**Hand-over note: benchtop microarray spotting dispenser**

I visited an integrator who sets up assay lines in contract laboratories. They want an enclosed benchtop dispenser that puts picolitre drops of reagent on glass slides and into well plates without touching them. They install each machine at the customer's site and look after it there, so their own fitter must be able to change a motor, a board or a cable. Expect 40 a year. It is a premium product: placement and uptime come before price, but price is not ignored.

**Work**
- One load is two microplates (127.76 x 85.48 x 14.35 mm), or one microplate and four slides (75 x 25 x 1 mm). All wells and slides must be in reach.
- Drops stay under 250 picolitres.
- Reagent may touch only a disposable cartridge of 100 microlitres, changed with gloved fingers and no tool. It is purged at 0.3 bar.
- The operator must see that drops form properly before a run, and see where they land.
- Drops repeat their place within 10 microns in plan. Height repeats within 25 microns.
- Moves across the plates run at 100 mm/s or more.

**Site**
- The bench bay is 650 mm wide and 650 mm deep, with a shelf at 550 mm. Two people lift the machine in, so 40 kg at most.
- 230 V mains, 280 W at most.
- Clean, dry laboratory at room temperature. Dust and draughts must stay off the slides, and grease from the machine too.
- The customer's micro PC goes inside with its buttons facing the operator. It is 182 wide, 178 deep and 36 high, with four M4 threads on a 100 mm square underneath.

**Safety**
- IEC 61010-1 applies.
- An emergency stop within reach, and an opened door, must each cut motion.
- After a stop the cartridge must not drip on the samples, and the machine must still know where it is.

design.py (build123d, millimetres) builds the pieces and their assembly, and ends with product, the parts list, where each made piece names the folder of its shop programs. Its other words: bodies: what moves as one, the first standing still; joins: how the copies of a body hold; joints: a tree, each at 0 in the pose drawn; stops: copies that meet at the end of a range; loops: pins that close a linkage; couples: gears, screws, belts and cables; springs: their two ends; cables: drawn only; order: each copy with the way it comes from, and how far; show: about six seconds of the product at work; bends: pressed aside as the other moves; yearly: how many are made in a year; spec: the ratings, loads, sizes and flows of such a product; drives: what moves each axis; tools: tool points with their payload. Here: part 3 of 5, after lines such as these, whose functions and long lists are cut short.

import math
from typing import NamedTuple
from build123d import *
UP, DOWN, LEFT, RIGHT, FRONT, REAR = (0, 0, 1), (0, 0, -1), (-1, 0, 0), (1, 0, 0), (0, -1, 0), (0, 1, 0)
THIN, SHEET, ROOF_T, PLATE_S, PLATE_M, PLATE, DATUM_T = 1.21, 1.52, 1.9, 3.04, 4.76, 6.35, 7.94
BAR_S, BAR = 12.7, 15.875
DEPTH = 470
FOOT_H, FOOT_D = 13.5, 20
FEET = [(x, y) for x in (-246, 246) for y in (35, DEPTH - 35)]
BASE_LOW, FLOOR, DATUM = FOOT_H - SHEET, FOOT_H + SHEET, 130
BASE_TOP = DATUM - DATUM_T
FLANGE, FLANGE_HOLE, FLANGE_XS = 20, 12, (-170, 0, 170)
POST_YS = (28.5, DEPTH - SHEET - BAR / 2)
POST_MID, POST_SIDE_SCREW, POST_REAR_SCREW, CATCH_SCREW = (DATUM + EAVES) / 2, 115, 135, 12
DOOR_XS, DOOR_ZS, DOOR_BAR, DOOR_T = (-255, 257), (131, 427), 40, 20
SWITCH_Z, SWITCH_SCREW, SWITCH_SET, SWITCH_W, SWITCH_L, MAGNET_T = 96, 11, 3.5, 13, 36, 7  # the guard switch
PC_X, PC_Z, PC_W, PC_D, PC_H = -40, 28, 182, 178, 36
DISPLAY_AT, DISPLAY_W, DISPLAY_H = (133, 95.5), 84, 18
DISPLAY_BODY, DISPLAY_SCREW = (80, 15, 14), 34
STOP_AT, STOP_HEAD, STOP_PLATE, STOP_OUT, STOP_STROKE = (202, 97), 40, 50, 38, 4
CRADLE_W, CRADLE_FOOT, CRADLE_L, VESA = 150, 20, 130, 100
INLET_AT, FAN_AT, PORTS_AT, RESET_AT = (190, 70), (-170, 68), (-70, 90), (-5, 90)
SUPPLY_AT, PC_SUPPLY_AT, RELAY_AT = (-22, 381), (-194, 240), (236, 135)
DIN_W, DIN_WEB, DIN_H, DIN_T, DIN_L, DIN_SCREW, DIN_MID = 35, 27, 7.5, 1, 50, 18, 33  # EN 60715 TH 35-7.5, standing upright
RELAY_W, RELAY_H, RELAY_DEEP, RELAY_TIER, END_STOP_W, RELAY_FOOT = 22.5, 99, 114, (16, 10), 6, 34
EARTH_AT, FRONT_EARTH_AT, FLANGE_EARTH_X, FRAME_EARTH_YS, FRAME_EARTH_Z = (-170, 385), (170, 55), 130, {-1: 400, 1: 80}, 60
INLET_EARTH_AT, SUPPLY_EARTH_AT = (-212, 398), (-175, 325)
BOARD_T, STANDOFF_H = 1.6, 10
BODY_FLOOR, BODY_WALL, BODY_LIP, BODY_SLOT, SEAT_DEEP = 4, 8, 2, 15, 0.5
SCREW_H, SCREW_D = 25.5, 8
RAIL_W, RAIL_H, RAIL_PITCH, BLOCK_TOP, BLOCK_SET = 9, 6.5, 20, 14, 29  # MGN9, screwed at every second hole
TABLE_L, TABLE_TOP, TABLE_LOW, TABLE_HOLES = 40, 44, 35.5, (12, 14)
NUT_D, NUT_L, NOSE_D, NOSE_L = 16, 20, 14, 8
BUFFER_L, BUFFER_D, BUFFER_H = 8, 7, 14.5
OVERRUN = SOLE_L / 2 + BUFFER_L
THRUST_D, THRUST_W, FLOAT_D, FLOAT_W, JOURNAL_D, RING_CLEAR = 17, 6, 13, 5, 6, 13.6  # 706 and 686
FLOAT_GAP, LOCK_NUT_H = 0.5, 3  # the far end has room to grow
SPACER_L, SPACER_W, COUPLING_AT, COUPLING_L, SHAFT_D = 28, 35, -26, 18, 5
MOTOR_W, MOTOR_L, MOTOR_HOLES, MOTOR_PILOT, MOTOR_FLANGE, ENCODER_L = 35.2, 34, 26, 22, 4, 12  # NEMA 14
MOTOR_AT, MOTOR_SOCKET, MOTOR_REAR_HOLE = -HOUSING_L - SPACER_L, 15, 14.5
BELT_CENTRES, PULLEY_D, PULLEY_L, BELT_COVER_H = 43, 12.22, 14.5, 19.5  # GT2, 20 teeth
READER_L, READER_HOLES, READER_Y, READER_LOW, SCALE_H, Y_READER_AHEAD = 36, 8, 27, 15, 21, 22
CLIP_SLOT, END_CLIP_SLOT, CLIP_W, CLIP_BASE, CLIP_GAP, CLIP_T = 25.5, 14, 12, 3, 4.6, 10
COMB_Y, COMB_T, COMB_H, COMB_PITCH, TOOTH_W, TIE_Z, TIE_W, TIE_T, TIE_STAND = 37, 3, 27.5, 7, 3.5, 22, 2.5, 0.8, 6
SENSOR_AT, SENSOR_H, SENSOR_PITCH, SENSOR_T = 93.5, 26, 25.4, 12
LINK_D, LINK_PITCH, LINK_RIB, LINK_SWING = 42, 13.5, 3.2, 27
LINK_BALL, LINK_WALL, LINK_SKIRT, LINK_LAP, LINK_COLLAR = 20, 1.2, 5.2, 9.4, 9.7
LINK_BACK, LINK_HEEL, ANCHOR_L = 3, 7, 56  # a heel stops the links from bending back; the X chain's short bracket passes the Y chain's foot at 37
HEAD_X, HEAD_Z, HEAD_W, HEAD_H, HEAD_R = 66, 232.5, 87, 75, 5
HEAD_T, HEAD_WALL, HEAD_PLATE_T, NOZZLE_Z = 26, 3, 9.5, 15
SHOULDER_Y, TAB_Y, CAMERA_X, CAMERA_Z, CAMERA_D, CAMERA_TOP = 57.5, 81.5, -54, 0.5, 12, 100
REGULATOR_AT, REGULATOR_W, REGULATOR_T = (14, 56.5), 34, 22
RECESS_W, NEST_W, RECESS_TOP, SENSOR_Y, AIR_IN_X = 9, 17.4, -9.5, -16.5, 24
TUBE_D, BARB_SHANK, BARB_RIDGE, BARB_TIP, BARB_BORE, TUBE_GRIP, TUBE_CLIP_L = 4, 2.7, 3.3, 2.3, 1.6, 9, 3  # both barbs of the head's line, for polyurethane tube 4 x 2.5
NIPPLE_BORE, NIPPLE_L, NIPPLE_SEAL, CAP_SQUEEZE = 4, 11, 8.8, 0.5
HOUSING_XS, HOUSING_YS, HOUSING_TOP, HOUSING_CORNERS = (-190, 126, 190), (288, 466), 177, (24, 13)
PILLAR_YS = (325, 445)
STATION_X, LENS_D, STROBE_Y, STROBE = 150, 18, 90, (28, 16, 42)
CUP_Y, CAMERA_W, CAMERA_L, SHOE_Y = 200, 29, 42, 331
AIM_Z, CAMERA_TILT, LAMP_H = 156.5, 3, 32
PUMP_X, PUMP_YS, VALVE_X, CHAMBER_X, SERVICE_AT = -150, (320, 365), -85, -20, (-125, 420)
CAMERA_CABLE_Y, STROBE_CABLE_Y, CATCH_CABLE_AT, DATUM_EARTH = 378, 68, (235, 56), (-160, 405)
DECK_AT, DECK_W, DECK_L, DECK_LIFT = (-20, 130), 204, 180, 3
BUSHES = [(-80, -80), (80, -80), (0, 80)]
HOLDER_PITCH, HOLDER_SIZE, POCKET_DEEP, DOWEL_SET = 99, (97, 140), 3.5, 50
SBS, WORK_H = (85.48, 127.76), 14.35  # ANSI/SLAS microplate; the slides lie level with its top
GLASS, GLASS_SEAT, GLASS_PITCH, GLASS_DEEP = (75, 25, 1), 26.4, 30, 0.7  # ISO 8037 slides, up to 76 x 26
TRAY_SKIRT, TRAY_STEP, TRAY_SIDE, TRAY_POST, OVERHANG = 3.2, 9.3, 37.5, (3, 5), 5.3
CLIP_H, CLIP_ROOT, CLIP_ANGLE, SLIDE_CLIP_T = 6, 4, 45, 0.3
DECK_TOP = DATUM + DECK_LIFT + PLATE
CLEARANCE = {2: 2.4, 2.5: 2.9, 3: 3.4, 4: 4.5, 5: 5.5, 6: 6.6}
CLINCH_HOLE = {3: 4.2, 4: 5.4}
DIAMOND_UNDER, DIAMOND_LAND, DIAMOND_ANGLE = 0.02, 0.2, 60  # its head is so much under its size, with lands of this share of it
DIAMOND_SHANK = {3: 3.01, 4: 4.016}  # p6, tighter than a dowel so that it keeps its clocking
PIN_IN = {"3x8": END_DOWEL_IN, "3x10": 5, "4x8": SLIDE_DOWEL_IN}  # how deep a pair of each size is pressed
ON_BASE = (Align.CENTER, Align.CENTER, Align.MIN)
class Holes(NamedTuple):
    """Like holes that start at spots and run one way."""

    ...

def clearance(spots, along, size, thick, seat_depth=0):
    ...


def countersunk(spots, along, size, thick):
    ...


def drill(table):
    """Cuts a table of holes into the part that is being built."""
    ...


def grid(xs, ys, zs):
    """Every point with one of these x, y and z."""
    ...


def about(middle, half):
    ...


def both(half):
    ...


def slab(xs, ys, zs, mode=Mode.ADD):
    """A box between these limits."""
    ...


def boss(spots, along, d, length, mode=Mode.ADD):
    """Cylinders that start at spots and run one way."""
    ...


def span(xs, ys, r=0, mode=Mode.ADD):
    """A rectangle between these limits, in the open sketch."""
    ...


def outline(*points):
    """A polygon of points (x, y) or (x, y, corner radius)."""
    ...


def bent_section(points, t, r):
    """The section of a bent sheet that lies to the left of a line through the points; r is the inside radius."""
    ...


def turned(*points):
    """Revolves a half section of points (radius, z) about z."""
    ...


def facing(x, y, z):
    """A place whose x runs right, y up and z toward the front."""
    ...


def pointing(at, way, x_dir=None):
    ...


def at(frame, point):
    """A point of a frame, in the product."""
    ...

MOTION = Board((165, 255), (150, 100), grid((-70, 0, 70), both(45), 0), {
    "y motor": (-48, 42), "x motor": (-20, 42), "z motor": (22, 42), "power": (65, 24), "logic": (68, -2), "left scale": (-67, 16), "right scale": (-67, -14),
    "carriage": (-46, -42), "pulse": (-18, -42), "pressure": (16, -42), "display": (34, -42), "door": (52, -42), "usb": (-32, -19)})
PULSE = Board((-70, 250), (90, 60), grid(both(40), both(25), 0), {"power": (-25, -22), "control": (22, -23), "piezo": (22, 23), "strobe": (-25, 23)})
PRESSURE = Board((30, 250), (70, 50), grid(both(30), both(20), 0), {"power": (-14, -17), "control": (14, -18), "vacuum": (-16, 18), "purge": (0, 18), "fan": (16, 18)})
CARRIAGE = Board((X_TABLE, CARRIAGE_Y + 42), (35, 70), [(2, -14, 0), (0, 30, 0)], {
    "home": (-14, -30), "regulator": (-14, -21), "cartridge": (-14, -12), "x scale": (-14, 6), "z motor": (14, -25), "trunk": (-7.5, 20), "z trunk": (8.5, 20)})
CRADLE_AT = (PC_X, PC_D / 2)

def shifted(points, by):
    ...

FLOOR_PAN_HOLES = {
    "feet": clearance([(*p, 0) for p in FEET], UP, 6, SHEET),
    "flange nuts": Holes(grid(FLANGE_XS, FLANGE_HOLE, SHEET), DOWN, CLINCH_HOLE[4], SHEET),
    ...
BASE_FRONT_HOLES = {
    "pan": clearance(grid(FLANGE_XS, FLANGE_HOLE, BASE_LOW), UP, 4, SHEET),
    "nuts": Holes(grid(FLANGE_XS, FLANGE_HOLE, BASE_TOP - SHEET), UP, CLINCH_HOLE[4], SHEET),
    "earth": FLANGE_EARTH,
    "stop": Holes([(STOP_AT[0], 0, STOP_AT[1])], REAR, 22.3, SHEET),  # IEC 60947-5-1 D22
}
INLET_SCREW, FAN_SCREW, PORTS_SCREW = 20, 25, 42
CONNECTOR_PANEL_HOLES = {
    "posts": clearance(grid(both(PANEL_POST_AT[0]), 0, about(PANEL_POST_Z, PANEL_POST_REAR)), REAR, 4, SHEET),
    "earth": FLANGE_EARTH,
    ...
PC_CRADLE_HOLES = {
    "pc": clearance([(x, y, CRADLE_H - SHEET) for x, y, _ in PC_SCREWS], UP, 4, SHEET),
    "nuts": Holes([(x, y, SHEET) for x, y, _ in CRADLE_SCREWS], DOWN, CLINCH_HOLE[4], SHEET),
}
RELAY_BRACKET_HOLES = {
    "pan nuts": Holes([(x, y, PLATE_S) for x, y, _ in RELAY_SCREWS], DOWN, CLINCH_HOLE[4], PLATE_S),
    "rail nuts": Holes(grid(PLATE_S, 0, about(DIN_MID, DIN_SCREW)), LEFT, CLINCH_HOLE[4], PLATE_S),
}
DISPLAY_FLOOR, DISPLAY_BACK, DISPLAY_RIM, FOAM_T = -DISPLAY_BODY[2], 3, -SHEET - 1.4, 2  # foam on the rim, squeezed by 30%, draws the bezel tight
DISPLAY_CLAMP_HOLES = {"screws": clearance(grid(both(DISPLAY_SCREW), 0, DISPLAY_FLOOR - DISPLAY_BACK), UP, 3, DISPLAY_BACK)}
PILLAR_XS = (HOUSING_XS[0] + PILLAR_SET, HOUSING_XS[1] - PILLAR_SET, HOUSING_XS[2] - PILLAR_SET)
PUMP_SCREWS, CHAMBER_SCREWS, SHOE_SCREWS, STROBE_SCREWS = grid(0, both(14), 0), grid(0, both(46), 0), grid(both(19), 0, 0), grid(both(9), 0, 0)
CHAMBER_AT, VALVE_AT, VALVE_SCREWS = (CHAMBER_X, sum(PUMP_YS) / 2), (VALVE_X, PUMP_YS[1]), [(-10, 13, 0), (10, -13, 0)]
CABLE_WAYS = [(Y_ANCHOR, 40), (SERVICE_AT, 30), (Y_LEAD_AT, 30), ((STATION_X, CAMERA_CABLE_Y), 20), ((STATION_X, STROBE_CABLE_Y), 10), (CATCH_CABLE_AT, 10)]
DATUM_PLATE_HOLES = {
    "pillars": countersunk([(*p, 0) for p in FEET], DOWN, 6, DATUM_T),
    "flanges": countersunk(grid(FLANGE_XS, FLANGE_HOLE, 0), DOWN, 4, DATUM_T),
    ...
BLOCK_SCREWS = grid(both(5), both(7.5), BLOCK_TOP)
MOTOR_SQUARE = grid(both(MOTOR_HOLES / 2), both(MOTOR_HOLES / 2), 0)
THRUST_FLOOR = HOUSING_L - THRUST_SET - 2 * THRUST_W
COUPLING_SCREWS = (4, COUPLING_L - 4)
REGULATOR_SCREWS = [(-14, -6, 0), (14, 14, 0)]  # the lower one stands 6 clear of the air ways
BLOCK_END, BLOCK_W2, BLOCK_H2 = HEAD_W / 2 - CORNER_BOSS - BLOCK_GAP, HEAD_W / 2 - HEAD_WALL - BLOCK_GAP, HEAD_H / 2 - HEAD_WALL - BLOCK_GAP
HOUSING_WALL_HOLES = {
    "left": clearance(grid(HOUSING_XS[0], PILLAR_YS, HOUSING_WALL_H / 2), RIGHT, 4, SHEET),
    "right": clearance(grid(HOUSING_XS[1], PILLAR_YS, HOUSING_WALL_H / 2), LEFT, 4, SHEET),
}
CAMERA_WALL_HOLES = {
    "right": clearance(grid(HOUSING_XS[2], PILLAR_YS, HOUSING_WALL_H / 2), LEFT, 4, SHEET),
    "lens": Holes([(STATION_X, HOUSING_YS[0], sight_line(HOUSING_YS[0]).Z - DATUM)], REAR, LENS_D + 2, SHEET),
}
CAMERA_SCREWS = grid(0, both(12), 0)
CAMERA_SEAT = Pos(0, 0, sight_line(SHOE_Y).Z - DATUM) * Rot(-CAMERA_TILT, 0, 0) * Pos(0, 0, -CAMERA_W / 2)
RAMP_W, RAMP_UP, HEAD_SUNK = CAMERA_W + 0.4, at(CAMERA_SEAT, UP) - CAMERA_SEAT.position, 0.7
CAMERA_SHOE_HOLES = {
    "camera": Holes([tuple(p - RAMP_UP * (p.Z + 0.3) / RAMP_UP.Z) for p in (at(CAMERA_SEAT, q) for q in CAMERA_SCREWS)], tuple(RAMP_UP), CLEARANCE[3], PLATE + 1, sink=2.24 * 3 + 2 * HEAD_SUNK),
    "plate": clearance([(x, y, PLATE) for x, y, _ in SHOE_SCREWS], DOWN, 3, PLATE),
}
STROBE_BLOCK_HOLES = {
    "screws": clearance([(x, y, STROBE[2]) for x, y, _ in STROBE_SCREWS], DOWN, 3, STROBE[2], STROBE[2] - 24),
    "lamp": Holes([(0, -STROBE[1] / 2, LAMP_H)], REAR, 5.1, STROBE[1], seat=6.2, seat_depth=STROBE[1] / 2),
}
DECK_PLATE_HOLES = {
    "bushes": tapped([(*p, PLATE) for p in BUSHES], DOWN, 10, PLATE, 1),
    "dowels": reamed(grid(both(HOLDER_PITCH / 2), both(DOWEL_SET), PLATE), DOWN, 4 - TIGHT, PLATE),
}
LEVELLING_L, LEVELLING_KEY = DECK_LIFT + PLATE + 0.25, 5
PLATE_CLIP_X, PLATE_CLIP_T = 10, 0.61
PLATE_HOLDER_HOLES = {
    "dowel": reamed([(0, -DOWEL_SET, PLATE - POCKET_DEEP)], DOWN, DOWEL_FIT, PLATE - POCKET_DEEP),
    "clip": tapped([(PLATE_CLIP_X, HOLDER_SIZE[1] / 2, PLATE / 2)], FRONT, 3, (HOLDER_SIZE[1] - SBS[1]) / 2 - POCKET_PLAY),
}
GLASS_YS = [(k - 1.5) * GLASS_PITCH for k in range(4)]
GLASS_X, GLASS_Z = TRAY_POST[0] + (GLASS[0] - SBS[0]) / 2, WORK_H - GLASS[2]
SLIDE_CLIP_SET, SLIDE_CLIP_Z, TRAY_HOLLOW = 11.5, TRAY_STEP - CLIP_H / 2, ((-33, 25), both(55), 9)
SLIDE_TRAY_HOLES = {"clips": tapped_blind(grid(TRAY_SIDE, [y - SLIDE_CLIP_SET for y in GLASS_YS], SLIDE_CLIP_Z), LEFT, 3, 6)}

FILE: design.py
def clip_section(bend, flag, t):
    """A leaf along x from its screw, which lies on y = 0, and a flag that is bent toward -y."""
    angle = math.radians(CLIP_ANGLE)
    return bent_section([(-CLIP_ROOT, 0), (bend, 0), (bend + flag * math.cos(angle), -flag * math.sin(angle))], t, 4 * t)


def clip_holes(t):
    return {"screw": clearance([(0, t, 0)], FRONT, 3, t)}


PLATE_CLIP_HOLES, SLIDE_CLIP_HOLES = clip_holes(PLATE_CLIP_T), clip_holes(SLIDE_CLIP_T)
PLATE_CLIP_FREE, SLIDE_CLIP_BITE = 5, 0.4  # degrees that the one is bent further than it sits (4 N), and mm that the other stands in the slide's way (0.4 N)


def make_plate_clip(holes=PLATE_CLIP_HOLES):  # its flag bears on the plate's round corner
    corner = sum(SBS) / 2 - 3 * (2 - math.sqrt(2))
    with BuildPart() as clip:
        extrude(clip_section(corner - HOLDER_SIZE[1] / 2 - PLATE_CLIP_X, 13, PLATE_CLIP_T), CLIP_H / 2, both=True)
        drill(holes)
    return clip.part


def make_slide_clip(holes=SLIDE_CLIP_HOLES):  # its leaf passes under the fingers, and its flag bears on the slide's corner, just below the face
    bend = SLIDE_CLIP_SET + GLASS[1] / 2 + GLASS_X + GLASS[0] / 2 - TRAY_SIDE - SLIDE_CLIP_BITE * math.sqrt(2)
    top, low = SLIDE_CLIP_Z + 0.1 - WORK_H, CLIP_H / 2
    with BuildPart() as clip:
        extrude(Plane.XY.offset(top) * clip_section(bend, 6, SLIDE_CLIP_T), low - top, dir=UP)
        slab((-CLIP_ROOT, bend - 5), both(1), (top, -low), Mode.SUBTRACT)
        slab((bend - 1.2, bend + 10), both(10), (-low - 0.5, low), Mode.SUBTRACT)
        drill(holes)
    return clip.part


# ---------------------------------------------------------------- Boards


def board(b):
    with BuildPart() as pcb:
        Box(*b.size, BOARD_T, align=ON_BASE)
        boss(b.screws, UP, 3.2, BOARD_T, Mode.SUBTRACT)
    return pcb.part


def make_motion_board():
    return board(MOTION)


def make_pulse_board():
    return board(PULSE)


def make_pressure_board():
    return board(PRESSURE)


def make_carriage_board():
    return board(CARRIAGE)


# ---------------------------------------------------------------- Standard parts


def hexagon(z, across_flats, height, mode=Mode.ADD):
    with BuildSketch(Plane.XY.offset(z)) as sketch:
        RegularPolygon(across_flats / 2, 6, major_radius=False)
    extrude(sketch.sketch, height, mode=mode)


def screw(d, length, head, key):
    """A shank toward -z under a head, given as points (radius, z), with a hexagon socket."""
    with BuildPart() as piece:
        turned((0, -length), (0.38 * d, -length), (d / 2, 0.12 * d - length), *head, (0, head[-1][1]))
        hexagon(head[-1][1], key, -0.35 * d, Mode.SUBTRACT)
    return piece.part


def make_cap_screw(d, length):  # ISO 4762
    r = {2: 3.8, 2.5: 4.5, 3: 5.5, 4: 7, 5: 8.5}[d] / 2
    return screw(d, length, [(d / 2, 0), (r, 0), (r, 0.9 * d), (r - 0.1 * d, d)], {2: 1.5, 2.5: 2, 3: 2.5, 4: 3, 5: 4}[d])


def make_button_screw(d, length):  # ISO 7380
    return screw(d, length, [(d / 2, 0), (0.95 * d, 0), (0.95 * d, 0.1 * d), (0.78 * d, 0.36 * d), (0.45 * d, 0.55 * d)], {3: 2, 4: 2.5}[d])


def make_sunk_screw(d, length):  # ISO 10642
    return screw(d, length, [(d / 2, -0.62 * d), (1.12 * d, 0)], {3: 2, 4: 2.5, 5: 3, 6: 4}[d])


def make_set_screw(d, length):  # ISO 4026
    return screw(d, length, [(d / 2, 0)], d / 2)


def make_nut(d, across_flats, height):
    with BuildPart() as nut:
        hexagon(0, across_flats, height)
        boss([(0, 0, 0)], UP, d, height, Mode.SUBTRACT)
    return nut.part


def make_ring(bore, d, height):
    with BuildPart() as ring:
        turned((bore / 2, 0), (d / 2, 0), (d / 2, height), (bore / 2, height))
    return ring.part


def make_o_ring(bore, cord):
    with BuildPart() as ring:
        Torus((bore + cord) / 2, cord / 2)
    return ring.part


def make_grommet(hole):
    r, bore, rim, low = hole / 2, hole / 2 - 3, hole / 2 + min(1.5, hole / 10), -DATUM_T
    with BuildPart() as grommet:
        turned((bore, 2, 0.8), (rim, 2, 0.8), (rim, 0), (r, 0), (r, low), (rim, low), (rim, low - 2, 0.8), (bore, low - 2, 0.8))
    return grommet.part


CLIP_SCREW = countersunk([(0, 0, CLIP_BASE)], DOWN, 3, CLIP_BASE)


def make_cable_clip(slot):  # the cables run along x; its lid shuts over them and has a hole over its screw
    with BuildPart() as clip:
        slab(both(CLIP_W / 2), both(slot / 2 + 2.75), (0, CLIP_T))
        slab(both(CLIP_W / 2), both(slot / 2), (CLIP_BASE, CLIP_BASE + CLIP_GAP), Mode.SUBTRACT)
        boss([(0, 0, CLIP_BASE)], UP, 7.2, CLIP_T, Mode.SUBTRACT)
        drill({"screw": CLIP_SCREW})
    return clip.part


def make_cable_tie(d, tooth=True):
    """Round a cable that runs along z and, on the junction box, round the comb's tooth in front of it."""
    reach = d / 2 + COMB_T * tooth
    with BuildPart() as tie:
        with BuildSketch():
            for grow, mode in ((TIE_T, Mode.ADD), (0, Mode.SUBTRACT)):
                Circle(d / 2 + grow, mode=mode)
                if tooth:
                    span(both(TOOTH_W / 2 + grow), (-reach - grow, 0), mode=mode)
            span(both(2), (-reach - 4, -reach))
        extrude(amount=TIE_W)
        slab(both(TIE_T / 2), (-reach - 7, -reach - 4), (0, TIE_W))
    return tie.part


def make_based_tie(d):
    strap = make_cable_tie(d, tooth=False)
    with BuildPart() as tie:
        add(strap)
        slab(both(1.5), (d / 2 + 0.1, TIE_STAND), (0, TIE_W))
        slab(both(5), (TIE_STAND - 1.5, TIE_STAND), about(TIE_W / 2, 5))  # its self-adhesive base
    return tie.part


def make_lock_washer():  # DIN 6798 A, drawn flat as it is when tight
    with BuildPart() as washer:
        with BuildSketch():
            Circle(4)
            Circle(2.15, mode=Mode.SUBTRACT)
            with PolarLocations(3.8, 11):
                Rectangle(1.4, 0.5, mode=Mode.SUBTRACT)
        extrude(amount=WASHER_T)
    return washer.part


def make_insert():  # heat-set, M3 x 4
    with BuildPart() as insert:
        turned((1.5, -4), (2, -4), (2, 0), (1.5, 0))
    return insert.part


def make_dowel(d, length):  # ISO 2338
    r, c = d / 2, d / 10
    with BuildPart() as pin:
        turned((0, 0), (r - c, 0), (r, c), (r, length - c), (r - c, length), (0, length))
    return pin.part

def make_diamond_pin(d, length):  # its head is relieved along x
    r, head, c, shank, land = DIAMOND_SHANK[d] / 2, (d - DIAMOND_UNDER) / 2, d / 10, PIN_IN[f"{d}x{length}"], DIAMOND_LAND * d / 2
    crest = math.sqrt(head**2 - land**2)
    waist = land + crest * math.tan(math.radians(DIAMOND_ANGLE / 2))
    with BuildPart() as pin:
        turned((0, 0), (r - c, 0), (r, c), (r, shank), (head, shank), (head, length - c), (head - c, length), (0, length))
        for side in (-1, 1):
            relief = outline(*[(side * x, side * y) for x, y in ((waist, 0), (land, -crest), (land, -d), (d, -d), (d, d), (land, d), (land, crest))])
            extrude(Pos(0, 0, shank) * relief, length - shank, dir=UP, mode=Mode.SUBTRACT)
    return pin.part


def make_clinch_nut(d):
    r, body, high = CLINCH_HOLE[d] / 2, {3: 6.3, 4: 7.9}[d] / 2, d / 2
    with BuildPart() as nut:
        turned((d / 2, -0.9), (r, -0.9), (r, 0), (body, 0), (body, high), (d / 2, high))
    return nut.part


def make_outer_ring(race, d, width):
    a, b, c = race / 2, d / 2, (race + d) / 4 + 0.2
    with BuildPart() as ring:
        turned((a, 0.3), (c, 0.3), (c, 0), (b, 0), (b, width), (c, width), (c, width - 0.3), (a, width - 0.3))
    return ring.part


LUG_T, WASHER_T = 0.8, 0.5


def make_lug():
    with BuildPart() as lug:
        turned((2.15, 0), (4, 0), (4, LUG_T), (2.15, LUG_T))
        slab((3, 13), (-1.8, 1.8), (0, LUG_T))
        slab((7, 13), (-1.8, 1.8), (0, 3.4))
    return lug.part


def make_foot():
    with BuildPart() as foot:
        turned((0, -FOOT_H), (FOOT_D / 2 - 1.5, -FOOT_H, 1), (FOOT_D / 2, 0), (3, 0), (3, 10), (0, 10))
    return foot.part


def make_led():
    with BuildPart() as led:
        turned((0, 0), (2.9, 0), (2.9, 1), (2.5, 1), (2.5, 8.6, 2.4), (0, 8.6))
        slab((-1.5, 1.5), (-0.25, 0.25), (-4, 0))
    return led.part


# ---------------------------------------------------------------- Bought units of the slides


def make_rail(s):
    with BuildPart() as rail:
        slab((2, s.length - 2), both(RAIL_W / 2), (BODY_FLOOR, BODY_FLOOR + RAIL_H))
        boss(grid(s.rail_holes, 0, BODY_FLOOR), UP, 3, RAIL_H, Mode.SUBTRACT)
    return rail.part


def make_guide_block():
    with BuildPart() as block:
        slab(both(9.45), both(10), (BODY_FLOOR + 2, BLOCK_TOP))
        slab(both(14.45), both(9.7), (BODY_FLOOR + 2.2, BLOCK_TOP - 0.3))
        slab(both(15), both(RAIL_W / 2 + 0.03), (BODY_FLOOR, BODY_FLOOR + RAIL_H + 0.03), Mode.SUBTRACT)
        boss(BLOCK_SCREWS, DOWN, 3, 4, Mode.SUBTRACT)
    return block.part


THRUST_AT = -THRUST_FLOOR


def make_ball_screw(s, drive_end):
    """Along z: the drive end with its flat, the lock nut's thread, the thrust journal, the ball track and the floating journal."""
    a, j, r, far = SHAFT_D / 2, JOURNAL_D / 2, SCREW_D / 2, s.length + 0.3
    with BuildPart() as shaft:
        turned((0, drive_end), (a - 0.3, drive_end), (a, drive_end + 0.3), (a, -25), (j, -25), (j, THRUST_AT), (r, THRUST_AT), (r, far - FLOAT_GAP), (j, far - FLOAT_GAP),
               (j, far + FLOAT_W - 0.3), (j - 0.3, far + FLOAT_W), (0, far + FLOAT_W))
        slab(both(a), (a - 0.5, a), (drive_end, COUPLING_AT), Mode.SUBTRACT)
    return shaft.part


def make_ball_nut():
    r = SCREW_D / 2 + 0.03
    with BuildPart() as nut:
        turned((r, 0), (NUT_D / 2, 0), (NUT_D / 2, NUT_L), (NOSE_D / 2, NUT_L), (NOSE_D / 2, NUT_L + NOSE_L), (r, NUT_L + NOSE_L))
        boss(grid(both(6), 0, 0), UP, 2, 2, Mode.SUBTRACT)
    return nut.part


def make_coupling():
    with BuildPart() as coupling:
        turned((2.5, 0), (8, 0), (8, 7), (6.5, 7), (6.5, 11), (8, 11), (8, COUPLING_L), (2.5, COUPLING_L))
        boss(grid(0, 8, COUPLING_SCREWS), FRONT, 3, 8, Mode.SUBTRACT)
    return coupling.part


def make_pulley():
    r = PULLEY_D / 2
    with BuildPart() as pulley:
        turned((2.5, 0), (8, 0), (8, 6.5), (r, 6.5), (r, PULLEY_L - 1), (8, PULLEY_L - 1), (8, PULLEY_L), (2.5, PULLEY_L))
        boss([(0, 8, 3.25)], FRONT, 3, 8, Mode.SUBTRACT)
    return pulley.part


def make_belt():
    with BuildPart() as belt:
        with BuildSketch():
            SlotCenterToCenter(BELT_CENTRES, PULLEY_D + 1.6)
            SlotCenterToCenter(BELT_CENTRES, PULLEY_D, mode=Mode.SUBTRACT)
        extrude(amount=6)
    return belt.part


def motor_rear_holes(length):
    return grid(0, both(MOTOR_REAR_HOLE), -length) + grid(both(MOTOR_REAR_HOLE), 0, -length)


def make_motor(length, socket, hole=CLEARANCE[3]):
    with BuildPart() as motor:
        with BuildSketch() as frame:
            Rectangle(MOTOR_W, MOTOR_W)
            chamfer(frame.vertices(), 1.5)
        extrude(amount=-length)
        for x, y, _ in MOTOR_SQUARE:
            slab((x * 0.75, x * 1.5), (y * 0.75, y * 1.5), (-length, -MOTOR_FLANGE), Mode.SUBTRACT)
        boss([(0, 0, -length - ENCODER_L)], UP, MOTOR_PILOT, length + ENCODER_L + 2)
        boss(MOTOR_SQUARE, DOWN, hole, MOTOR_FLANGE, Mode.SUBTRACT)
        boss(motor_rear_holes(length), UP, 3, 6, Mode.SUBTRACT)
        boss([(0, 0, 2)], DOWN, SHAFT_D + 0.06, length + 4, Mode.SUBTRACT)
        boss([(0, 0, -6)], DOWN, 18.4, length - 12, Mode.SUBTRACT)
        if socket:
            boss([(0, -MOTOR_W / 2, -MOTOR_SOCKET)], REAR, 12, 6, Mode.SUBTRACT)
    return motor.part


def make_rotor(length, shaft):
    a = SHAFT_D / 2
    with BuildPart() as rotor:
        turned((0, -length - 1), (a, -length - 1), (a, 6.1 - length), (9, 6.1 - length), (9, -6.1), (a, -6.1), (a, shaft - 0.3), (a - 0.3, shaft), (0, shaft))
        slab(both(a), (a - 0.5, a), (3, shaft), Mode.SUBTRACT)
    return rotor.part


PLUG_L = 34


def make_motor_plug():
    with BuildPart() as plug:
        turned((0, -4.5), (6, -4.5), (6, 0), (8, 0), (8, 15), (6.5, 17), (6.5, PLUG_L, 1.5), (0, PLUG_L))
    return plug.part


def make_buffer():
    with BuildPart() as buffer:
        turned((0, 0), (BUFFER_D / 2, 0), (BUFFER_D / 2 - 0.5, BUFFER_L, 0.5), (0, BUFFER_L))
    return buffer.part


def make_scale(s, ahead=0):
    with BuildPart() as scale_tape:
        slab((ahead + OVERRUN - 12, ahead + s.length - OVERRUN + 12), both(0.15), about(SCALE_H, 4))
    return scale_tape.part


def make_reader():
    with BuildPart() as reader:
        slab(both(READER_L / 2), both(6), (READER_LOW, TABLE_TOP))
        chamfer(reader.edges().filter_by(Axis.Z), 1)
        boss(grid(both(READER_HOLES), 0, TABLE_TOP), DOWN, 3, 8, Mode.SUBTRACT)
    return reader.part


def make_link(ribs):
    """A skirt that laps over the ball of the link before, round two cable chambers; its spine has a snap fork at the origin and a hinge pin at the next link's."""
    r, length, socket = LINK_D / 2, ribs * LINK_PITCH, LINK_BALL + 0.3
    with BuildPart() as link:
        with BuildSketch(Plane.XZ) as shell:
            Circle(socket + LINK_WALL)
            with Locations((0, length)):
                Circle(LINK_BALL)
            if ribs > 1:  # two collars, between which the bracket's rib runs
                for width, heights in ((r - 2, (0, length)), (r, (0, LINK_COLLAR)), (r, (LINK_PITCH, LINK_PITCH + LINK_RIB))):
                    span((0, width), heights)
                span((0, r - 2 - LINK_WALL), (0, length), mode=Mode.SUBTRACT)
            Circle(socket, mode=Mode.SUBTRACT)
            with Locations((0, length)):
                Circle(LINK_BALL - LINK_WALL, mode=Mode.SUBTRACT)
            span((0, LINK_D), (LINK_SKIRT, length + LINK_LAP), mode=Mode.INTERSECT)
        revolve(shell.sketch, Axis.Z)
        slab(both(5), both(3.8), (-1.6, 3.8))
        slab(both(5), both(0.8), (3.8, length))
        boss([(-5, 0, 0)], RIGHT, 5.06, 10, Mode.SUBTRACT)
        boss([(-6, 0, length)], RIGHT, 5, 12)
        boss(grid((-6.3, 5.1), 0, length), RIGHT, 7, 1.2)
        boss([(LINK_WALL / 2 - LINK_BALL, 0, length)], RIGHT, 3, 2 * LINK_BALL - LINK_WALL)
        slab(both(3), (-LINK_HEEL, -3.8), (-1.6, 1.5))  # the heel meets the link before just past straight
        slab(both(3), (-LINK_HEEL, 0), (length - 5.3, length - 3.9))
        slab(both(3), (-LINK_HEEL, -4.5), (length - 5.3, length - 1.6 - LINK_HEEL * math.tan(math.radians(LINK_BACK))))
    return link.part


# ---------------------------------------------------------------- Bought units of head and cabinet


def make_home_sensor():
    with BuildPart() as sensor:
        slab(both(SENSOR_T / 2), both(16), (-6, 14))
        chamfer(sensor.edges().filter_by(Axis.X), 1.5)
        slab(both(4), (-7, 12), (13, 14), Mode.SUBTRACT)
        boss(grid(-SENSOR_T / 2, both(SENSOR_PITCH / 2), 0), RIGHT, 3.2, SENSOR_T, Mode.SUBTRACT)
    return sensor.part


def make_block(xs, ys, zs):
    with BuildPart() as block:
        slab(xs, ys, zs)
    return block.part


def make_rod(d, length):
    with BuildPart() as rod:
        turned((0, 0), (d / 2, 0), (d / 2, length), (0, length))
    return rod.part


CAMERA_LOW, CAMERA_RING = -33, (91, 94)


def make_pencil_camera():
    r, (a, b) = CAMERA_D / 2 - 0.02, CAMERA_RING
    with BuildPart() as camera:
        turned((0, CAMERA_LOW + 1), (4, CAMERA_LOW + 1), (4, CAMERA_LOW), (r, CAMERA_LOW), (r, 70), (r + 0.3, 70), (r + 0.3, a), (5, a), (5, b), (r + 0.3, b),
               (r + 0.3, CAMERA_TOP - 1), (r - 0.7, CAMERA_TOP), (0, CAMERA_TOP))
    return camera.part


REGULATOR_PORTS = grid((-REGULATOR_AT[0], AIR_IN_X - REGULATOR_AT[0]), -REGULATOR_W / 2, NOZZLE_Z)


def make_regulator():
    ports = REGULATOR_PORTS
    with BuildPart() as unit:
        with BuildSketch():
            RectangleRounded(REGULATOR_W, REGULATOR_W, 1)
        extrude(amount=REGULATOR_T)
        top = REGULATOR_T
        turned((0, top), (7, top), (7, top + 1.5), (6.5, top + 2), (4.5, top + 2), (4.5, top + 0.5), (2.5, top + 0.5), (2.5, top + 2), (0, top + 2))
        boss(ports, FRONT, 2.4, NIPPLE_L)  # nipples, each with a groove for its seal
        boss(ports, FRONT, NIPPLE_BORE - 0.1, NIPPLE_SEAL - 0.7)
        boss(shifted(ports, (0, -NIPPLE_L)), REAR, NIPPLE_BORE - 0.1, NIPPLE_L - NIPPLE_SEAL - 0.7)
        boss(shifted(ports, (0, 2)), FRONT, 1.4, NIPPLE_L + 2, Mode.SUBTRACT)
        slab((ports[0][0] - 1, ports[1][0] + 1), (-16, -14), about(NOZZLE_Z, 1), Mode.SUBTRACT)
        drill({"screws": REGULATOR_HOLES})
    return unit.part


REGULATOR_HOLES = clearance([(x, y, REGULATOR_T) for x, y, _ in REGULATOR_SCREWS], DOWN, 2.5, REGULATOR_T, 2.5)._replace(d=2.7, seat=4.7)


def make_fitting(thread, shank, flats, nut, nose, length, bore):
    """A threaded shank toward -z, a hexagon and a round nose."""
    with BuildPart() as fitting:
        turned((bore / 2, -shank), (thread / 2, -shank), (thread / 2, 0), (nose / 2, 0), (nose / 2, length), (bore / 2, length))
        hexagon(0, flats, nut)
        boss([(0, 0, 0)], UP, bore, nut, Mode.SUBTRACT)
    return fitting.part


BARB_COLLAR, BARB_GROOVE, BARB_HEX = HEAD_W / 2 - BLOCK_W2, 0.75, 3


def tube_barb():
    """A shank for the tube's clip, behind a ridge that stretches the tube's bore by a third."""
    bore, shank, ridge = BARB_BORE / 2, BARB_SHANK / 2, TUBE_CLIP_L + 2
    section = outline((bore, 0), (shank, 0), (shank, ridge), (BARB_RIDGE / 2, ridge), (BARB_TIP / 2, TUBE_GRIP), (bore, TUBE_GRIP))
    return Solid.revolve((Plane.XZ * section).face(), 360, Axis.Z)


def make_air_barb():
    """Its collar passes the housing's wall and squeezes an O-ring on the clamp block."""
    c, g = BARB_COLLAR, BARB_GROOVE
    with BuildPart() as barb:
        turned((0, -5), (2.5, -5), (2.5, g), (3.8, g), (3.8, 0), (4.3, 0), (4.3, c), (0, c))
        hexagon(c, 7, BARB_HEX)
        add(Pos(0, 0, c + BARB_HEX) * tube_barb())
        boss([(0, 0, -5)], UP, BARB_BORE, c + BARB_HEX + 5, Mode.SUBTRACT)
    return barb.part


def make_pc():
    w, face = PC_W / 2, Plane.XZ
    with BuildPart() as pc:
        with BuildSketch(face):
            span(both(w), (0, PC_H), 2)
        extrude(amount=-PC_D)
        with BuildSketch(face):
            for low, count in ((3, 30), (14, 12), (24, 12)):
                with Locations(*[(5.5 * k - 84, low) for k in range(count)]):
                    Polygon((4.5, 0), (8, 0), (3.5, 8.5), (0, 8.5), align=None)
            with Locations((-49, 18)):
                Circle(10.5, mode=Mode.SUBTRACT)
            span((-1, 13), (22, 28))
            with Locations((27, 25)):
                SlotOverall(9, 3.4)
            with Locations((44, 25), (56, 25)):
                Circle(2.2)
        extrude(amount=-3, mode=Mode.SUBTRACT)
        boss([(-49, 0, 18)], FRONT, 19, 0.6)
        boss([(81, 0, 25)], FRONT, 10, 0.6)
        slab((-15, -9), (-0.4, 0), (14, 33))
        boss(grid(both(VESA / 2), about(PC_D / 2, VESA / 2), 0), UP, 4, 8, Mode.SUBTRACT)
    return pc.part


def make_display():
    w, h, deep = DISPLAY_BODY
    with BuildPart() as display:
        slab(both(DISPLAY_W / 2), both(DISPLAY_H / 2), (0, 1.5))
        slab(both(w / 2), both(h / 2), (-deep, 0))
        slab(both(39.5), both(5.5), (0.3, 1.5), Mode.SUBTRACT)
        boss(grid(both(DISPLAY_SCREW), 0, -deep), UP, 3, 8, Mode.SUBTRACT)
    return display.part


def make_stop_body():
    with BuildPart() as body:
        turned((0, -45), (10.7, -45), (10.7, -14), (11, -14), (11, 1), (14.5, 1), (14.5, 24), (6, 24), (6, 8 - STOP_STROKE), (0, 8 - STOP_STROKE))
    return body.part


def make_stop_mushroom():
    r = STOP_HEAD / 2
    with BuildPart() as head:
        turned((0, 8), (5.95, 8), (5.95, 29), (14.8, 29), (14.8, 20), (r, 20), (r, STOP_OUT - 3, 4), (r / 2, STOP_OUT, 20), (0, STOP_OUT))
    return head.part


def make_reset_button():
    with BuildPart() as button:
        turned((0, -22), (5.5, -22), (5.5, -12), (6, -12), (6, 0), (7.5, 0), (7, 1.5), (4, 1.5), (4, 2.5), (0, 2.5))
    return button.part


CATCH_W = 14


def make_catch():
    with BuildPart() as catch:
        slab((-CATCH_W, 0), (DOOR_T + THIN - POST_YS[0], BAR / 2), both(20))
        boss(grid(0, 0, both(CATCH_SCREW)), LEFT, 4.5, CATCH_W, Mode.SUBTRACT)
    return catch.part


def make_door_switch():
    with BuildPart() as switch:
        slab((-SWITCH_W, 0), (0, SWITCH_W), both(SWITCH_L / 2))
        boss(grid(0, SWITCH_SET, both(SWITCH_SCREW)), LEFT, 3.4, SWITCH_W, Mode.SUBTRACT)
    return switch.part


MAGNET_HOLES = clearance(grid(0, both(SWITCH_SCREW), MAGNET_T), DOWN, 3, MAGNET_T, 2.5)


def make_door_magnet():
    with BuildPart() as magnet:
        slab(both(5.5), both(SWITCH_L / 2), (0, MAGNET_T))
        drill({"screws": MAGNET_HOLES})
    return magnet.part


def make_cased_unit(size, step, holes):  # a supply with a terminal step at its left
    w, l, h = size
    with BuildPart() as unit:
        Box(w, l, h, align=ON_BASE)
        slab((-w / 2, step - w / 2), both(l / 2), (18, h), Mode.SUBTRACT)
        slab((2 * step - w / 2, w / 2 - step), both(l / 2 - step), (h - 1, h), Mode.SUBTRACT)
        boss(holes, UP, 4, 6, Mode.SUBTRACT)
    return unit.part


DIN_SCREWS = Holes(grid(-DIN_T, 0, both(DIN_SCREW)), RIGHT, 5.2, DIN_T)


def make_din_rail():  # its back lies on x = 0
    web, w = DIN_WEB / 2, DIN_W / 2
    with BuildPart() as rail:
        extrude(bent_section([(DIN_T - DIN_H, -w), (DIN_T - DIN_H, -web), (0, -web), (0, web), (DIN_T - DIN_H, web), (DIN_T - DIN_H, w)], DIN_T, 0.8), DIN_L / 2, both=True)
        drill({"screws": DIN_SCREWS})
    return rail.part


RELAY_BACK = 4 - DIN_H
RELAY_FRONT = RELAY_BACK - RELAY_DEEP


def din_module(half, width):
    """A case of this half outline, whose foot hooks behind the rail's flanges."""
    with BuildPart() as module:
        with BuildSketch():
            Polygon(*half, *[(x, -y) for x, y in half[::-1]], align=None)
            span((-DIN_H, DIN_T - DIN_H), both(DIN_W / 2), mode=Mode.SUBTRACT)
            span((-DIN_H, 0), both(DIN_W / 2 - 2), mode=Mode.SUBTRACT)
        extrude(amount=width / 2, both=True)
    return module.part


def make_safety_relay():  # two tiers of terminals on each shoulder
    h, (run, drop) = RELAY_H / 2, RELAY_TIER
    return din_module([(RELAY_BACK, h), *[(RELAY_FRONT + (2 - j) * run, h - k * drop) for j, k in ((0, 0), (0, 1), (1, 1), (1, 2), (2, 2))]], RELAY_W)


def make_end_stop():
    return din_module([(RELAY_BACK, 22), (-25, 22), (-35, 12)], END_STOP_W)


def make_inlet():
    with BuildPart() as inlet:
        with BuildSketch():
            RectangleRounded(50, 56, 4)
        extrude(amount=2)
        slab(both(13.5), both(23.5), (-30, 0))
        slab(both(12), (-21.5, -4), (-15, 2), Mode.SUBTRACT)
        slab(both(10), (-1, 6), (1, 2), Mode.SUBTRACT)
        slab(both(9), (10, 21), (2, 3.5))
        for x, y in ((-7, -14), (0, -10), (7, -14)):
            slab(about(x, 1), about(y, 2), (-15, -2))
        boss(grid(both(INLET_SCREW), 0, 0), UP, 3.4, 2, Mode.SUBTRACT)
    return inlet.part


FAN_T = 15


def make_fan():
    with BuildPart() as fan:
        with BuildSketch():
            RectangleRounded(60, 60, 4)
            Circle(28.5, mode=Mode.SUBTRACT)
            Circle(12)
            with PolarLocations(20, 7):
                Rectangle(19, 3, rotation=20)
            with Locations(*grid(both(FAN_SCREW), both(FAN_SCREW), 0)):
                Circle(2.25, mode=Mode.SUBTRACT)
        extrude(amount=-FAN_T)
    return fan.part


def make_port_block():
    with BuildPart() as block:
        slab(both(PORTS_SCREW + 5), both(11), (-22, 0))
        for xs, ys in (((-32, -15), both(3)), ((-11, 2), (1, 7)), ((-11, 2), (-7, -1)), ((14, 30), both(7))):
            slab(xs, ys, (-12, 0), Mode.SUBTRACT)
        boss(grid(both(PORTS_SCREW), 0, 0), DOWN, 3, 8, Mode.SUBTRACT)
    return block.part


BARB_H, BARB_L = 15, 6


def make_pump():
    with BuildPart() as pump:
        slab((-2, 20), both(9), (0, 27))
        slab(both(5), both(18), (0, 3))
        boss([(-20, 0, BARB_H)], RIGHT, 16, 20)
        boss([(20, 0, BARB_H)], RIGHT, 3.5, BARB_L)
        boss(PUMP_SCREWS, UP, 3.4, 3, Mode.SUBTRACT)
    return pump.part


VALVE_OUT = (5, 8, BARB_H)


def make_purge_valve():  # the purge pump's barb at the left, the chamber's at the right, the head's at the rear
    with BuildPart() as valve:
        slab(both(15), both(8), (0, 27))
        slab(both(15), both(18), (0, 3))
        boss([(-15 - BARB_L, 0, BARB_H)], RIGHT, 3.5, 30 + 2 * BARB_L)
        add(pointing(VALVE_OUT, REAR) * tube_barb())
        boss(VALVE_SCREWS, UP, 3.4, 3, Mode.SUBTRACT)
    return valve.part


CHAMBER_PORTS = [y - CHAMBER_AT[1] for y in PUMP_YS]


def make_air_chamber():
    with BuildPart() as chamber:
        slab(both(15), both(40), (0, 30))
        slab(both(8), both(51), (0, 3))
        slab(both(13), both(38), (3, 28), Mode.SUBTRACT)
        boss(grid(-15, CHAMBER_PORTS, BARB_H), LEFT, 3.5, BARB_L)
        boss(grid(-13, CHAMBER_PORTS, BARB_H), LEFT, 2, BARB_L + 2, Mode.SUBTRACT)
        boss(CHAMBER_SCREWS, UP, 3.4, 3, Mode.SUBTRACT)
    return chamber.part


def make_drop_camera():
    front = HOUSING_YS[0] - 8 - SHOE_Y
    with BuildPart() as camera:
        slab(both(CAMERA_W / 2), both(CAMERA_L / 2), (0, CAMERA_W))
        boss([(0, front, CAMERA_W / 2)], REAR, LENS_D, -front)
        boss([(0, front, CAMERA_W / 2)], REAR, LENS_D - 5, 2, Mode.SUBTRACT)
        boss(CAMERA_SCREWS, UP, 3, 7, Mode.SUBTRACT)
    return camera.part


def make_well_plate():
    with BuildPart() as plate:
        with BuildSketch():
            RectangleRounded(*SBS, 3)
        extrude(amount=4)
        with BuildSketch():
            RectangleRounded(SBS[0] - 4, SBS[1] - 4, 2)
        extrude(amount=WORK_H)
        with BuildSketch(Plane.XY.offset(WORK_H)):
            with GridLocations(9, 9, 8, 12):
                Circle(3.3)
        extrude(amount=-11, mode=Mode.SUBTRACT)
    return plate.part


# ---------------------------------------------------------------- Assembly: each copy's place, body and step

PLACES, BODIES, JOINS, JOINTS, COUPLES, LOOPS, STOPS, DRIVES = {}, {"frame": []}, [], [], [], [], [], []
CHAINS, LUGS, BENDS = {}, {}, []


def fit(piece, body, *places):
    """Enters copies of a piece on a body, and gives their names."""
    known = PLACES.setdefault(piece, [])
    names = [f"{piece}-{len(known) + k + 1}" for k in range(len(places))]
    known.extend(places)
    BODIES.setdefault(body, []).extend(names)
    return names


def heading(frame, way):
    """A direction of a frame, in the product."""
    return [round(v, 6) for v in at(frame, way) - frame.position]


def put(names, frame=Location(), way=None, travel=40):
    return {"put": names, "from": heading(frame, way), "travel": travel} if way else {"put": names}


def join(names, to, how):
    JOINS.extend([name, to[0], how] for name in names)
    return names


def group(name, steps, frame, way, travel=60):
    """Steps that build something aside, and the step that brings it in."""
    return [{"group": name, "steps": steps}, put([f"@{name}"], frame, way, travel)]


def screws(piece, body, frame, holes, over=0):
    """The step that drives a screw into each hole; over is what lies under its head, outside the hole."""
    way = Vector(holes.along)
    names = fit(piece, body, *[frame * pointing(Vector(p) + way * (holes.seat_depth - over), -way) for p in holes.spots])
    return put(names, frame, tuple(-way), float(piece.rpartition("x")[2]) + holes.seat_depth + 3)


def clinch(sheet, frame, holes, size, body="frame"):
    """The step that presses a clinch nut into each hole."""
    way = -Vector(holes.along)
    return put(join(fit(f"Clinch nut M{size}", body, *[frame * pointing(p, way) for p in holes.spots]), sheet, "press"), frame, tuple(way), 4)


def dowels(piece, body, frame, holes, into, deep):
    """The step that presses a dowel so deep into each hole."""
    way = Vector(holes.along)
    return put(join(fit(piece, body, *[frame * pointing(Vector(p) + way * deep, -way) for p in holes.spots]), into, "press"), frame, tuple(-way), deep + 3)


def pin_pairs(size, body, frame, holes, into):
    """The step that presses a dowel and a diamond pin into each pair of holes; the diamond's lands stand across the line between the two."""
    way, deep = Vector(holes.along), PIN_IN[size]
    seats = [Vector(p) + way * deep for p in holes.spots]
    pins = fit(f"Dowel {size}", body, *[frame * pointing(p, -way) for p in seats[::2]])
    pins += fit(f"Diamond pin {size}", body, *[frame * pointing(q, -way, p - q) for p, q in zip(seats[::2], seats[1::2])])
    return put(join(pins, into, "press"), frame, tuple(-way), deep + 3)


def nuts(body, frame, holes, grip):
    """The step that puts an M4 nut on each screw, so far behind its hole's mouth."""
    return put(fit("Nut M4", body, *[frame * pointing(Vector(p) + Vector(holes.along) * grip, holes.along) for p in holes.spots]), frame, holes.along, 8)


def lug_stack(count):
    return count * LUG_T + 2 * WASHER_T


def lugs(body, frame, angles):
    """Steps that stack earth lugs on z = 0 of a frame, each at its angle, between two toothed washers; the ends of their barrels are entered by name."""
    places = {name: frame * Pos(0, 0, WASHER_T + LUG_T * k) * Rot(0, 0, a) for k, (name, a) in enumerate(angles.items())}
    LUGS.update({name: (body, at(p, (13, 0, 1.8)), Vector(heading(p, RIGHT))) for name, p in places.items()})
    stack = [("Lock washer", frame), *[("Earth lug", p) for p in places.values()], ("Lock washer", frame * Pos(0, 0, lug_stack(len(angles)) - WASHER_T))]
    return [put(fit(piece, body, p), frame, UP, 16) for piece, p in stack]


def clip_steps(body, piece, *places):
    """Steps that screw cable clips onto z = 0 of these places."""
    return [put(fit(piece, body, *places), places[0], UP, 12), *[screws("Sunk screw M3x8", body, p, CLIP_SCREW) | {"travel": 18} for p in places]]


def earth_stud(sheet, frame, angles):
    """Steps that press a stud through a sheet, whose bare face is z = 0 of a frame, and put lugs and a nut on it."""
    stud = join(fit("Earth stud", "frame", frame * Pos(0, 0, -SHEET)), sheet, "press")
    return [put(stud, frame, DOWN, 14), *lugs("frame", frame, angles), put(fit("Nut M4", "frame", frame * Pos(0, 0, lug_stack(len(angles)))), frame, UP, 16)]


FLANGE_STUD = Pos(FLANGE_EARTH_X, FLANGE_HOLE, BASE_TOP - SHEET) * Rot(180, 0, 0)


def base_steps():
    """The pan with its front and electrics."""
    frame = Pos(0, 0, FOOT_H)
    pan = fit("Floor pan", "frame", frame)
    steps = [put(pan), *[clinch(pan, frame, FLOOR_PAN_HOLES[k], 4) for k in ("flange nuts", "left nuts", "right nuts", "hatch nuts")],
             *earth_stud(pan, Pos(*INLET_EARTH_AT, FLOOR), {"inlet": 45}),
             *earth_stud(pan, Pos(*EARTH_AT, FLOOR), {"pan to datum": 0, "pan to rear": 55, "pan to left": 200}),
             *earth_stud(pan, Pos(*FRONT_EARTH_AT, FLOOR), {"pan to right": 0, "pan to front": 180}),
             *earth_stud(pan, Pos(*SUPPLY_EARTH_AT, FLOOR), {"pan to supply": 20, "pan to pc supply": 200}),
             put(fit("Base pillar", "frame", *[Pos(*p, FLOOR) for p in FEET]), way=UP), put(fit("Foot", "frame", *[Pos(*p, FOOT_H) for p in FEET]), way=DOWN, travel=14),
             put(fit("Power supply", "frame", Pos(*SUPPLY_AT, FLOOR)) + fit("PC supply", "frame", Pos(*PC_SUPPLY_AT, FLOOR)), way=UP),
             screws("Button screw M4x6", "frame", frame, FLOOR_PAN_HOLES["units"])]
    place, middle = Pos(*RELAY_AT, FLOOR), Pos(*RELAY_AT, FLOOR + DIN_MID)
    bracket, rail = fit("Relay bracket", "frame", place), fit("DIN rail", "frame", middle)
    low, high = (join(fit("End stop", "frame", middle * Pos(0, 0, z)), rail, "clamp") for z in both((RELAY_W + END_STOP_W) / 2))
    steps += group("relay", [put(bracket), *[clinch(bracket, place, h, 4) for h in RELAY_BRACKET_HOLES.values()], put(rail, way=LEFT), screws("Button screw M4x8", "frame", middle, DIN_SCREWS),
                             *[put(unit, way=UP, travel=DIN_L) for unit in (low, fit("Safety relay", "frame", middle), high)]], frame, UP)
    steps.append(screws("Button screw M4x8", "frame", frame, FLOOR_PAN_HOLES["relay"]))
    place = Pos(*CRADLE_AT, FLOOR)
    cradle = fit("PC cradle", "frame", place)
    steps += group("cradle", [put(cradle), clinch(cradle, place, PC_CRADLE_HOLES["nuts"], 4)], frame, UP)
    steps.append(screws("Button screw M4x6", "frame", frame, FLOOR_PAN_HOLES["cradle"]))

    front, shown, stop = fit("Base front", "frame", Location()), facing(DISPLAY_AT[0], 0, DISPLAY_AT[1]), facing(STOP_AT[0], 0, STOP_AT[1])
    display, button = fit("Display", "frame", shown), fit("Stop button", "frame", stop) + fit("Stop mushroom", "stop button", stop)
    clamp, strips = fit("Display clamp", "frame", shown), [shown * Pos(0, y, DISPLAY_RIM) for y in both(DISPLAY_BODY[1] / 2 + 2.4)]
    JOINTS.append({"name": "stop button", "type": "slide", "on": "frame", "moves": "stop button", "at": at(stop, (0, 0, 15)), "axis": REAR, "range": [0, STOP_STROKE], "holds_by": button})
    steps += group("front", [put(front), clinch(front, Location(), BASE_FRONT_HOLES["nuts"], 4), *earth_stud(front, FLANGE_STUD, {"front": -90}),
                             put(display + join(fit("Display glass", "frame", shown), display, "glue"), way=FRONT),
                             *group("display clamp", [put(clamp), put(join(fit("Foam strip", "frame", *strips), clamp, "glue"), way=FRONT, travel=5)], frame, REAR, 20),
                             screws("Button screw M3x10", "frame", shown, DISPLAY_CLAMP_HOLES["screws"]),
                             put(fit("Stop plate", "frame", stop), way=FRONT), put(button, way=FRONT, travel=50),
                             put(fit("Stop nut", "frame", stop * Pos(0, 0, -SHEET - 5)), way=REAR, travel=45)], frame, FRONT)
    return steps + [screws("Button screw M4x6", "frame", Location(), BASE_FRONT_HOLES["pan"])]


def connector_steps():
    """The connector panel, which closes the base from the rear once all is plugged in."""
    rear = Pos(0, DEPTH, 0) * Rot(0, 0, 180)
    panel, holes = fit("Connector panel", "frame", rear), CONNECTOR_PANEL_HOLES
    inlet, fan, ports, reset = (rear * facing(x, y, z) for (x, z), y in ((INLET_AT, 0), (FAN_AT, SHEET), (PORTS_AT, SHEET), (RESET_AT, 0)))
    steps = group("rear", [put(panel), clinch(panel, rear, holes["inlet nuts"], 3), *earth_stud(panel, rear * FLANGE_STUD, {"rear": 0}),
                           put(fit("Mains inlet", "frame", inlet) + fit("Reset button", "frame", reset), way=REAR),
                           screws("Button screw M3x6", "frame", inlet, Holes(grid(both(INLET_SCREW), 0, 2), DOWN, 3, 0)),
                           put(fit("Fan", "frame", fan) + fit("Port block", "frame", ports) + fit("Reset nut", "frame", reset * Pos(0, 0, -SHEET - 2)), way=FRONT),
                           screws("Button screw M4x20", "frame", rear, holes["fan"]), nuts("frame", rear, holes["fan"], SHEET + FAN_T),
                           screws("Button screw M3x8", "frame", rear, holes["ports"])], Location(), REAR)
    return steps + [screws("Button screw M4x8", "frame", rear, holes["posts"])]

def datum_steps():
    """The datum plate with the rear housing's walls, pumps, drop-check station and deck."""
    frame = Pos(0, 0, DATUM)
    pillars = fit("Housing pillar", "frame", *[Pos(p) for p in grid(PILLAR_XS, PILLAR_YS, DATUM)])
    housing = [put(fit("Housing wall", "frame", frame)), put(pillars[:4], way=UP, travel=50), *[screws("Button screw M4x8", "frame", frame, h) for h in HOUSING_WALL_HOLES.values()]]
    camera_wall = [put(fit("Camera wall", "frame", frame)), put(pillars[4:], way=UP, travel=50), screws("Button screw M4x8", "frame", frame, CAMERA_WALL_HOLES["right"])]
    plate = fit("Datum plate", "frame", frame)
    steps = group("datum", [put(plate), pin_pairs("4x8", "frame", frame, DATUM_PLATE_HOLES["dowels"], plate),
                            *[put(fit(f"Grommet {d}", "frame", Pos(*p, DATUM)), way=UP, travel=14) for p, d in CABLE_WAYS],
                            *group("housing", housing, frame, UP), *group("camera wall", camera_wall, frame, UP),
                            screws("Button screw M4x14", "frame", frame, DATUM_PLATE_HOLES["housing"]),
                            *lugs("frame", Pos(*DATUM_EARTH, BASE_TOP) * Rot(180, 0, 0), {"datum": 90, "datum to beam": 0}),
                            screws("Button screw M4x10", "frame", frame, DATUM_PLATE_HOLES["earth"], lug_stack(2)),
                            *clip_steps("frame", "Cable clip", *[frame * pointing(p, DOWN, FRONT) for p in DATUM_PLATE_HOLES["clips"].spots])], frame, UP)
    steps += [screws("Sunk screw M6x16", "frame", frame, DATUM_PLATE_HOLES["pillars"]), screws("Sunk screw M4x12", "frame", frame, DATUM_PLATE_HOLES["flanges"])]
    for name, place, spots in [*[("Pump", Pos(PUMP_X, y, DATUM), PUMP_SCREWS) for y in PUMP_YS], ("Air chamber", Pos(*CHAMBER_AT, DATUM), CHAMBER_SCREWS),
                               ("Purge valve", Pos(*VALVE_AT, DATUM), VALVE_SCREWS)]:
        steps += [put(fit(name, "frame", place), way=UP, travel=50), screws("Button screw M3x8", "frame", place, Holes(spots, DOWN, 3, 0), 3)]
    shoe, strobe = Pos(STATION_X, SHOE_Y, DATUM), Pos(STATION_X, STROBE_Y, DATUM)
    steps += [{"group": "drop camera", "steps": [put(fit("Camera shoe", "frame", shoe)), put(fit("Drop camera", "frame", shoe * CAMERA_SEAT), way=UP),
                                                 screws("Sunk screw M3x10", "frame", shoe, CAMERA_SHOE_HOLES["camera"], -HEAD_SUNK)]},
              {"put": ["@drop camera"], "path": [[0, 20, 0], [0, 0, 60]]}, screws("Cap screw M3x12", "frame", shoe, CAMERA_SHOE_HOLES["plate"])]
    block = fit("Strobe block", "frame", strobe)
    steps += [put(block, way=UP), put(join(fit("Strobe lamp", "frame", strobe * pointing((0, -1, LAMP_H), REAR)), block, "glue"), way=FRONT, travel=20),
              screws("Cap screw M3x30", "frame", strobe, STROBE_BLOCK_HOLES["screws"]),
              put(join(fit("Waste cup", "frame", Pos(STATION_X, CUP_Y, DATUM)), plate, "rests"), way=UP)]

    place = Pos(*DECK_AT, DATUM + DECK_LIFT)
    deck, seats = fit("Deck plate", "frame", place), [Pos(DECK_AT[0] + x, DECK_AT[1], DECK_TOP) for x in both(HOLDER_PITCH / 2)]
    steps += group("deck", [put(deck), dowels("Dowel 4x8", "frame", place, DECK_PLATE_HOLES["dowels"], deck, 5.5),
                            put(fit("Levelling bush", "frame", *[place * Pos(*p, -DECK_LIFT) for p in BUSHES]), way=UP, travel=14)], frame, UP)
    steps.append(screws("Button screw M4x16", "frame", frame, DATUM_PLATE_HOLES["deck"], LEVELLING_L))
    holders, floor = join(fit("Plate holder", "frame", *seats), deck, "rests"), Pos(0, 0, PLATE - POCKET_DEEP)
    for holder, seat in zip(holders, seats):
        clip = seat * Pos(PLATE_HOLDER_HOLES["clip"].spots[0])
        steps += group(holder.lower(), [put([holder]), put(fit("Plate clip", "frame", clip), way=REAR), screws("Button screw M3x5", "frame", clip, PLATE_CLIP_HOLES["screw"])], frame, UP)
    place = seats[1] * floor
    tray, clips = join(fit("Slide tray", "frame", place), holders[1:], "rests"), [place * pointing(p, DOWN, REAR) for p in SLIDE_TRAY_HOLES["clips"].spots]
    return [*steps, put(join(fit("Well plate", "frame", seats[0] * floor), holders, "rests"), way=UP),
            *group("tray", [put(tray), put(fit("Slide clip", "frame", *clips), way=RIGHT), *[screws("Button screw M3x6", "frame", p, SLIDE_CLIP_HOLES["screw"]) for p in clips]], frame, UP),
            put(join(fit("Glass slide", "frame", *[place * Pos(GLASS_X, y, GLASS_Z) for y in GLASS_YS]), tray, "rests"), way=UP)]
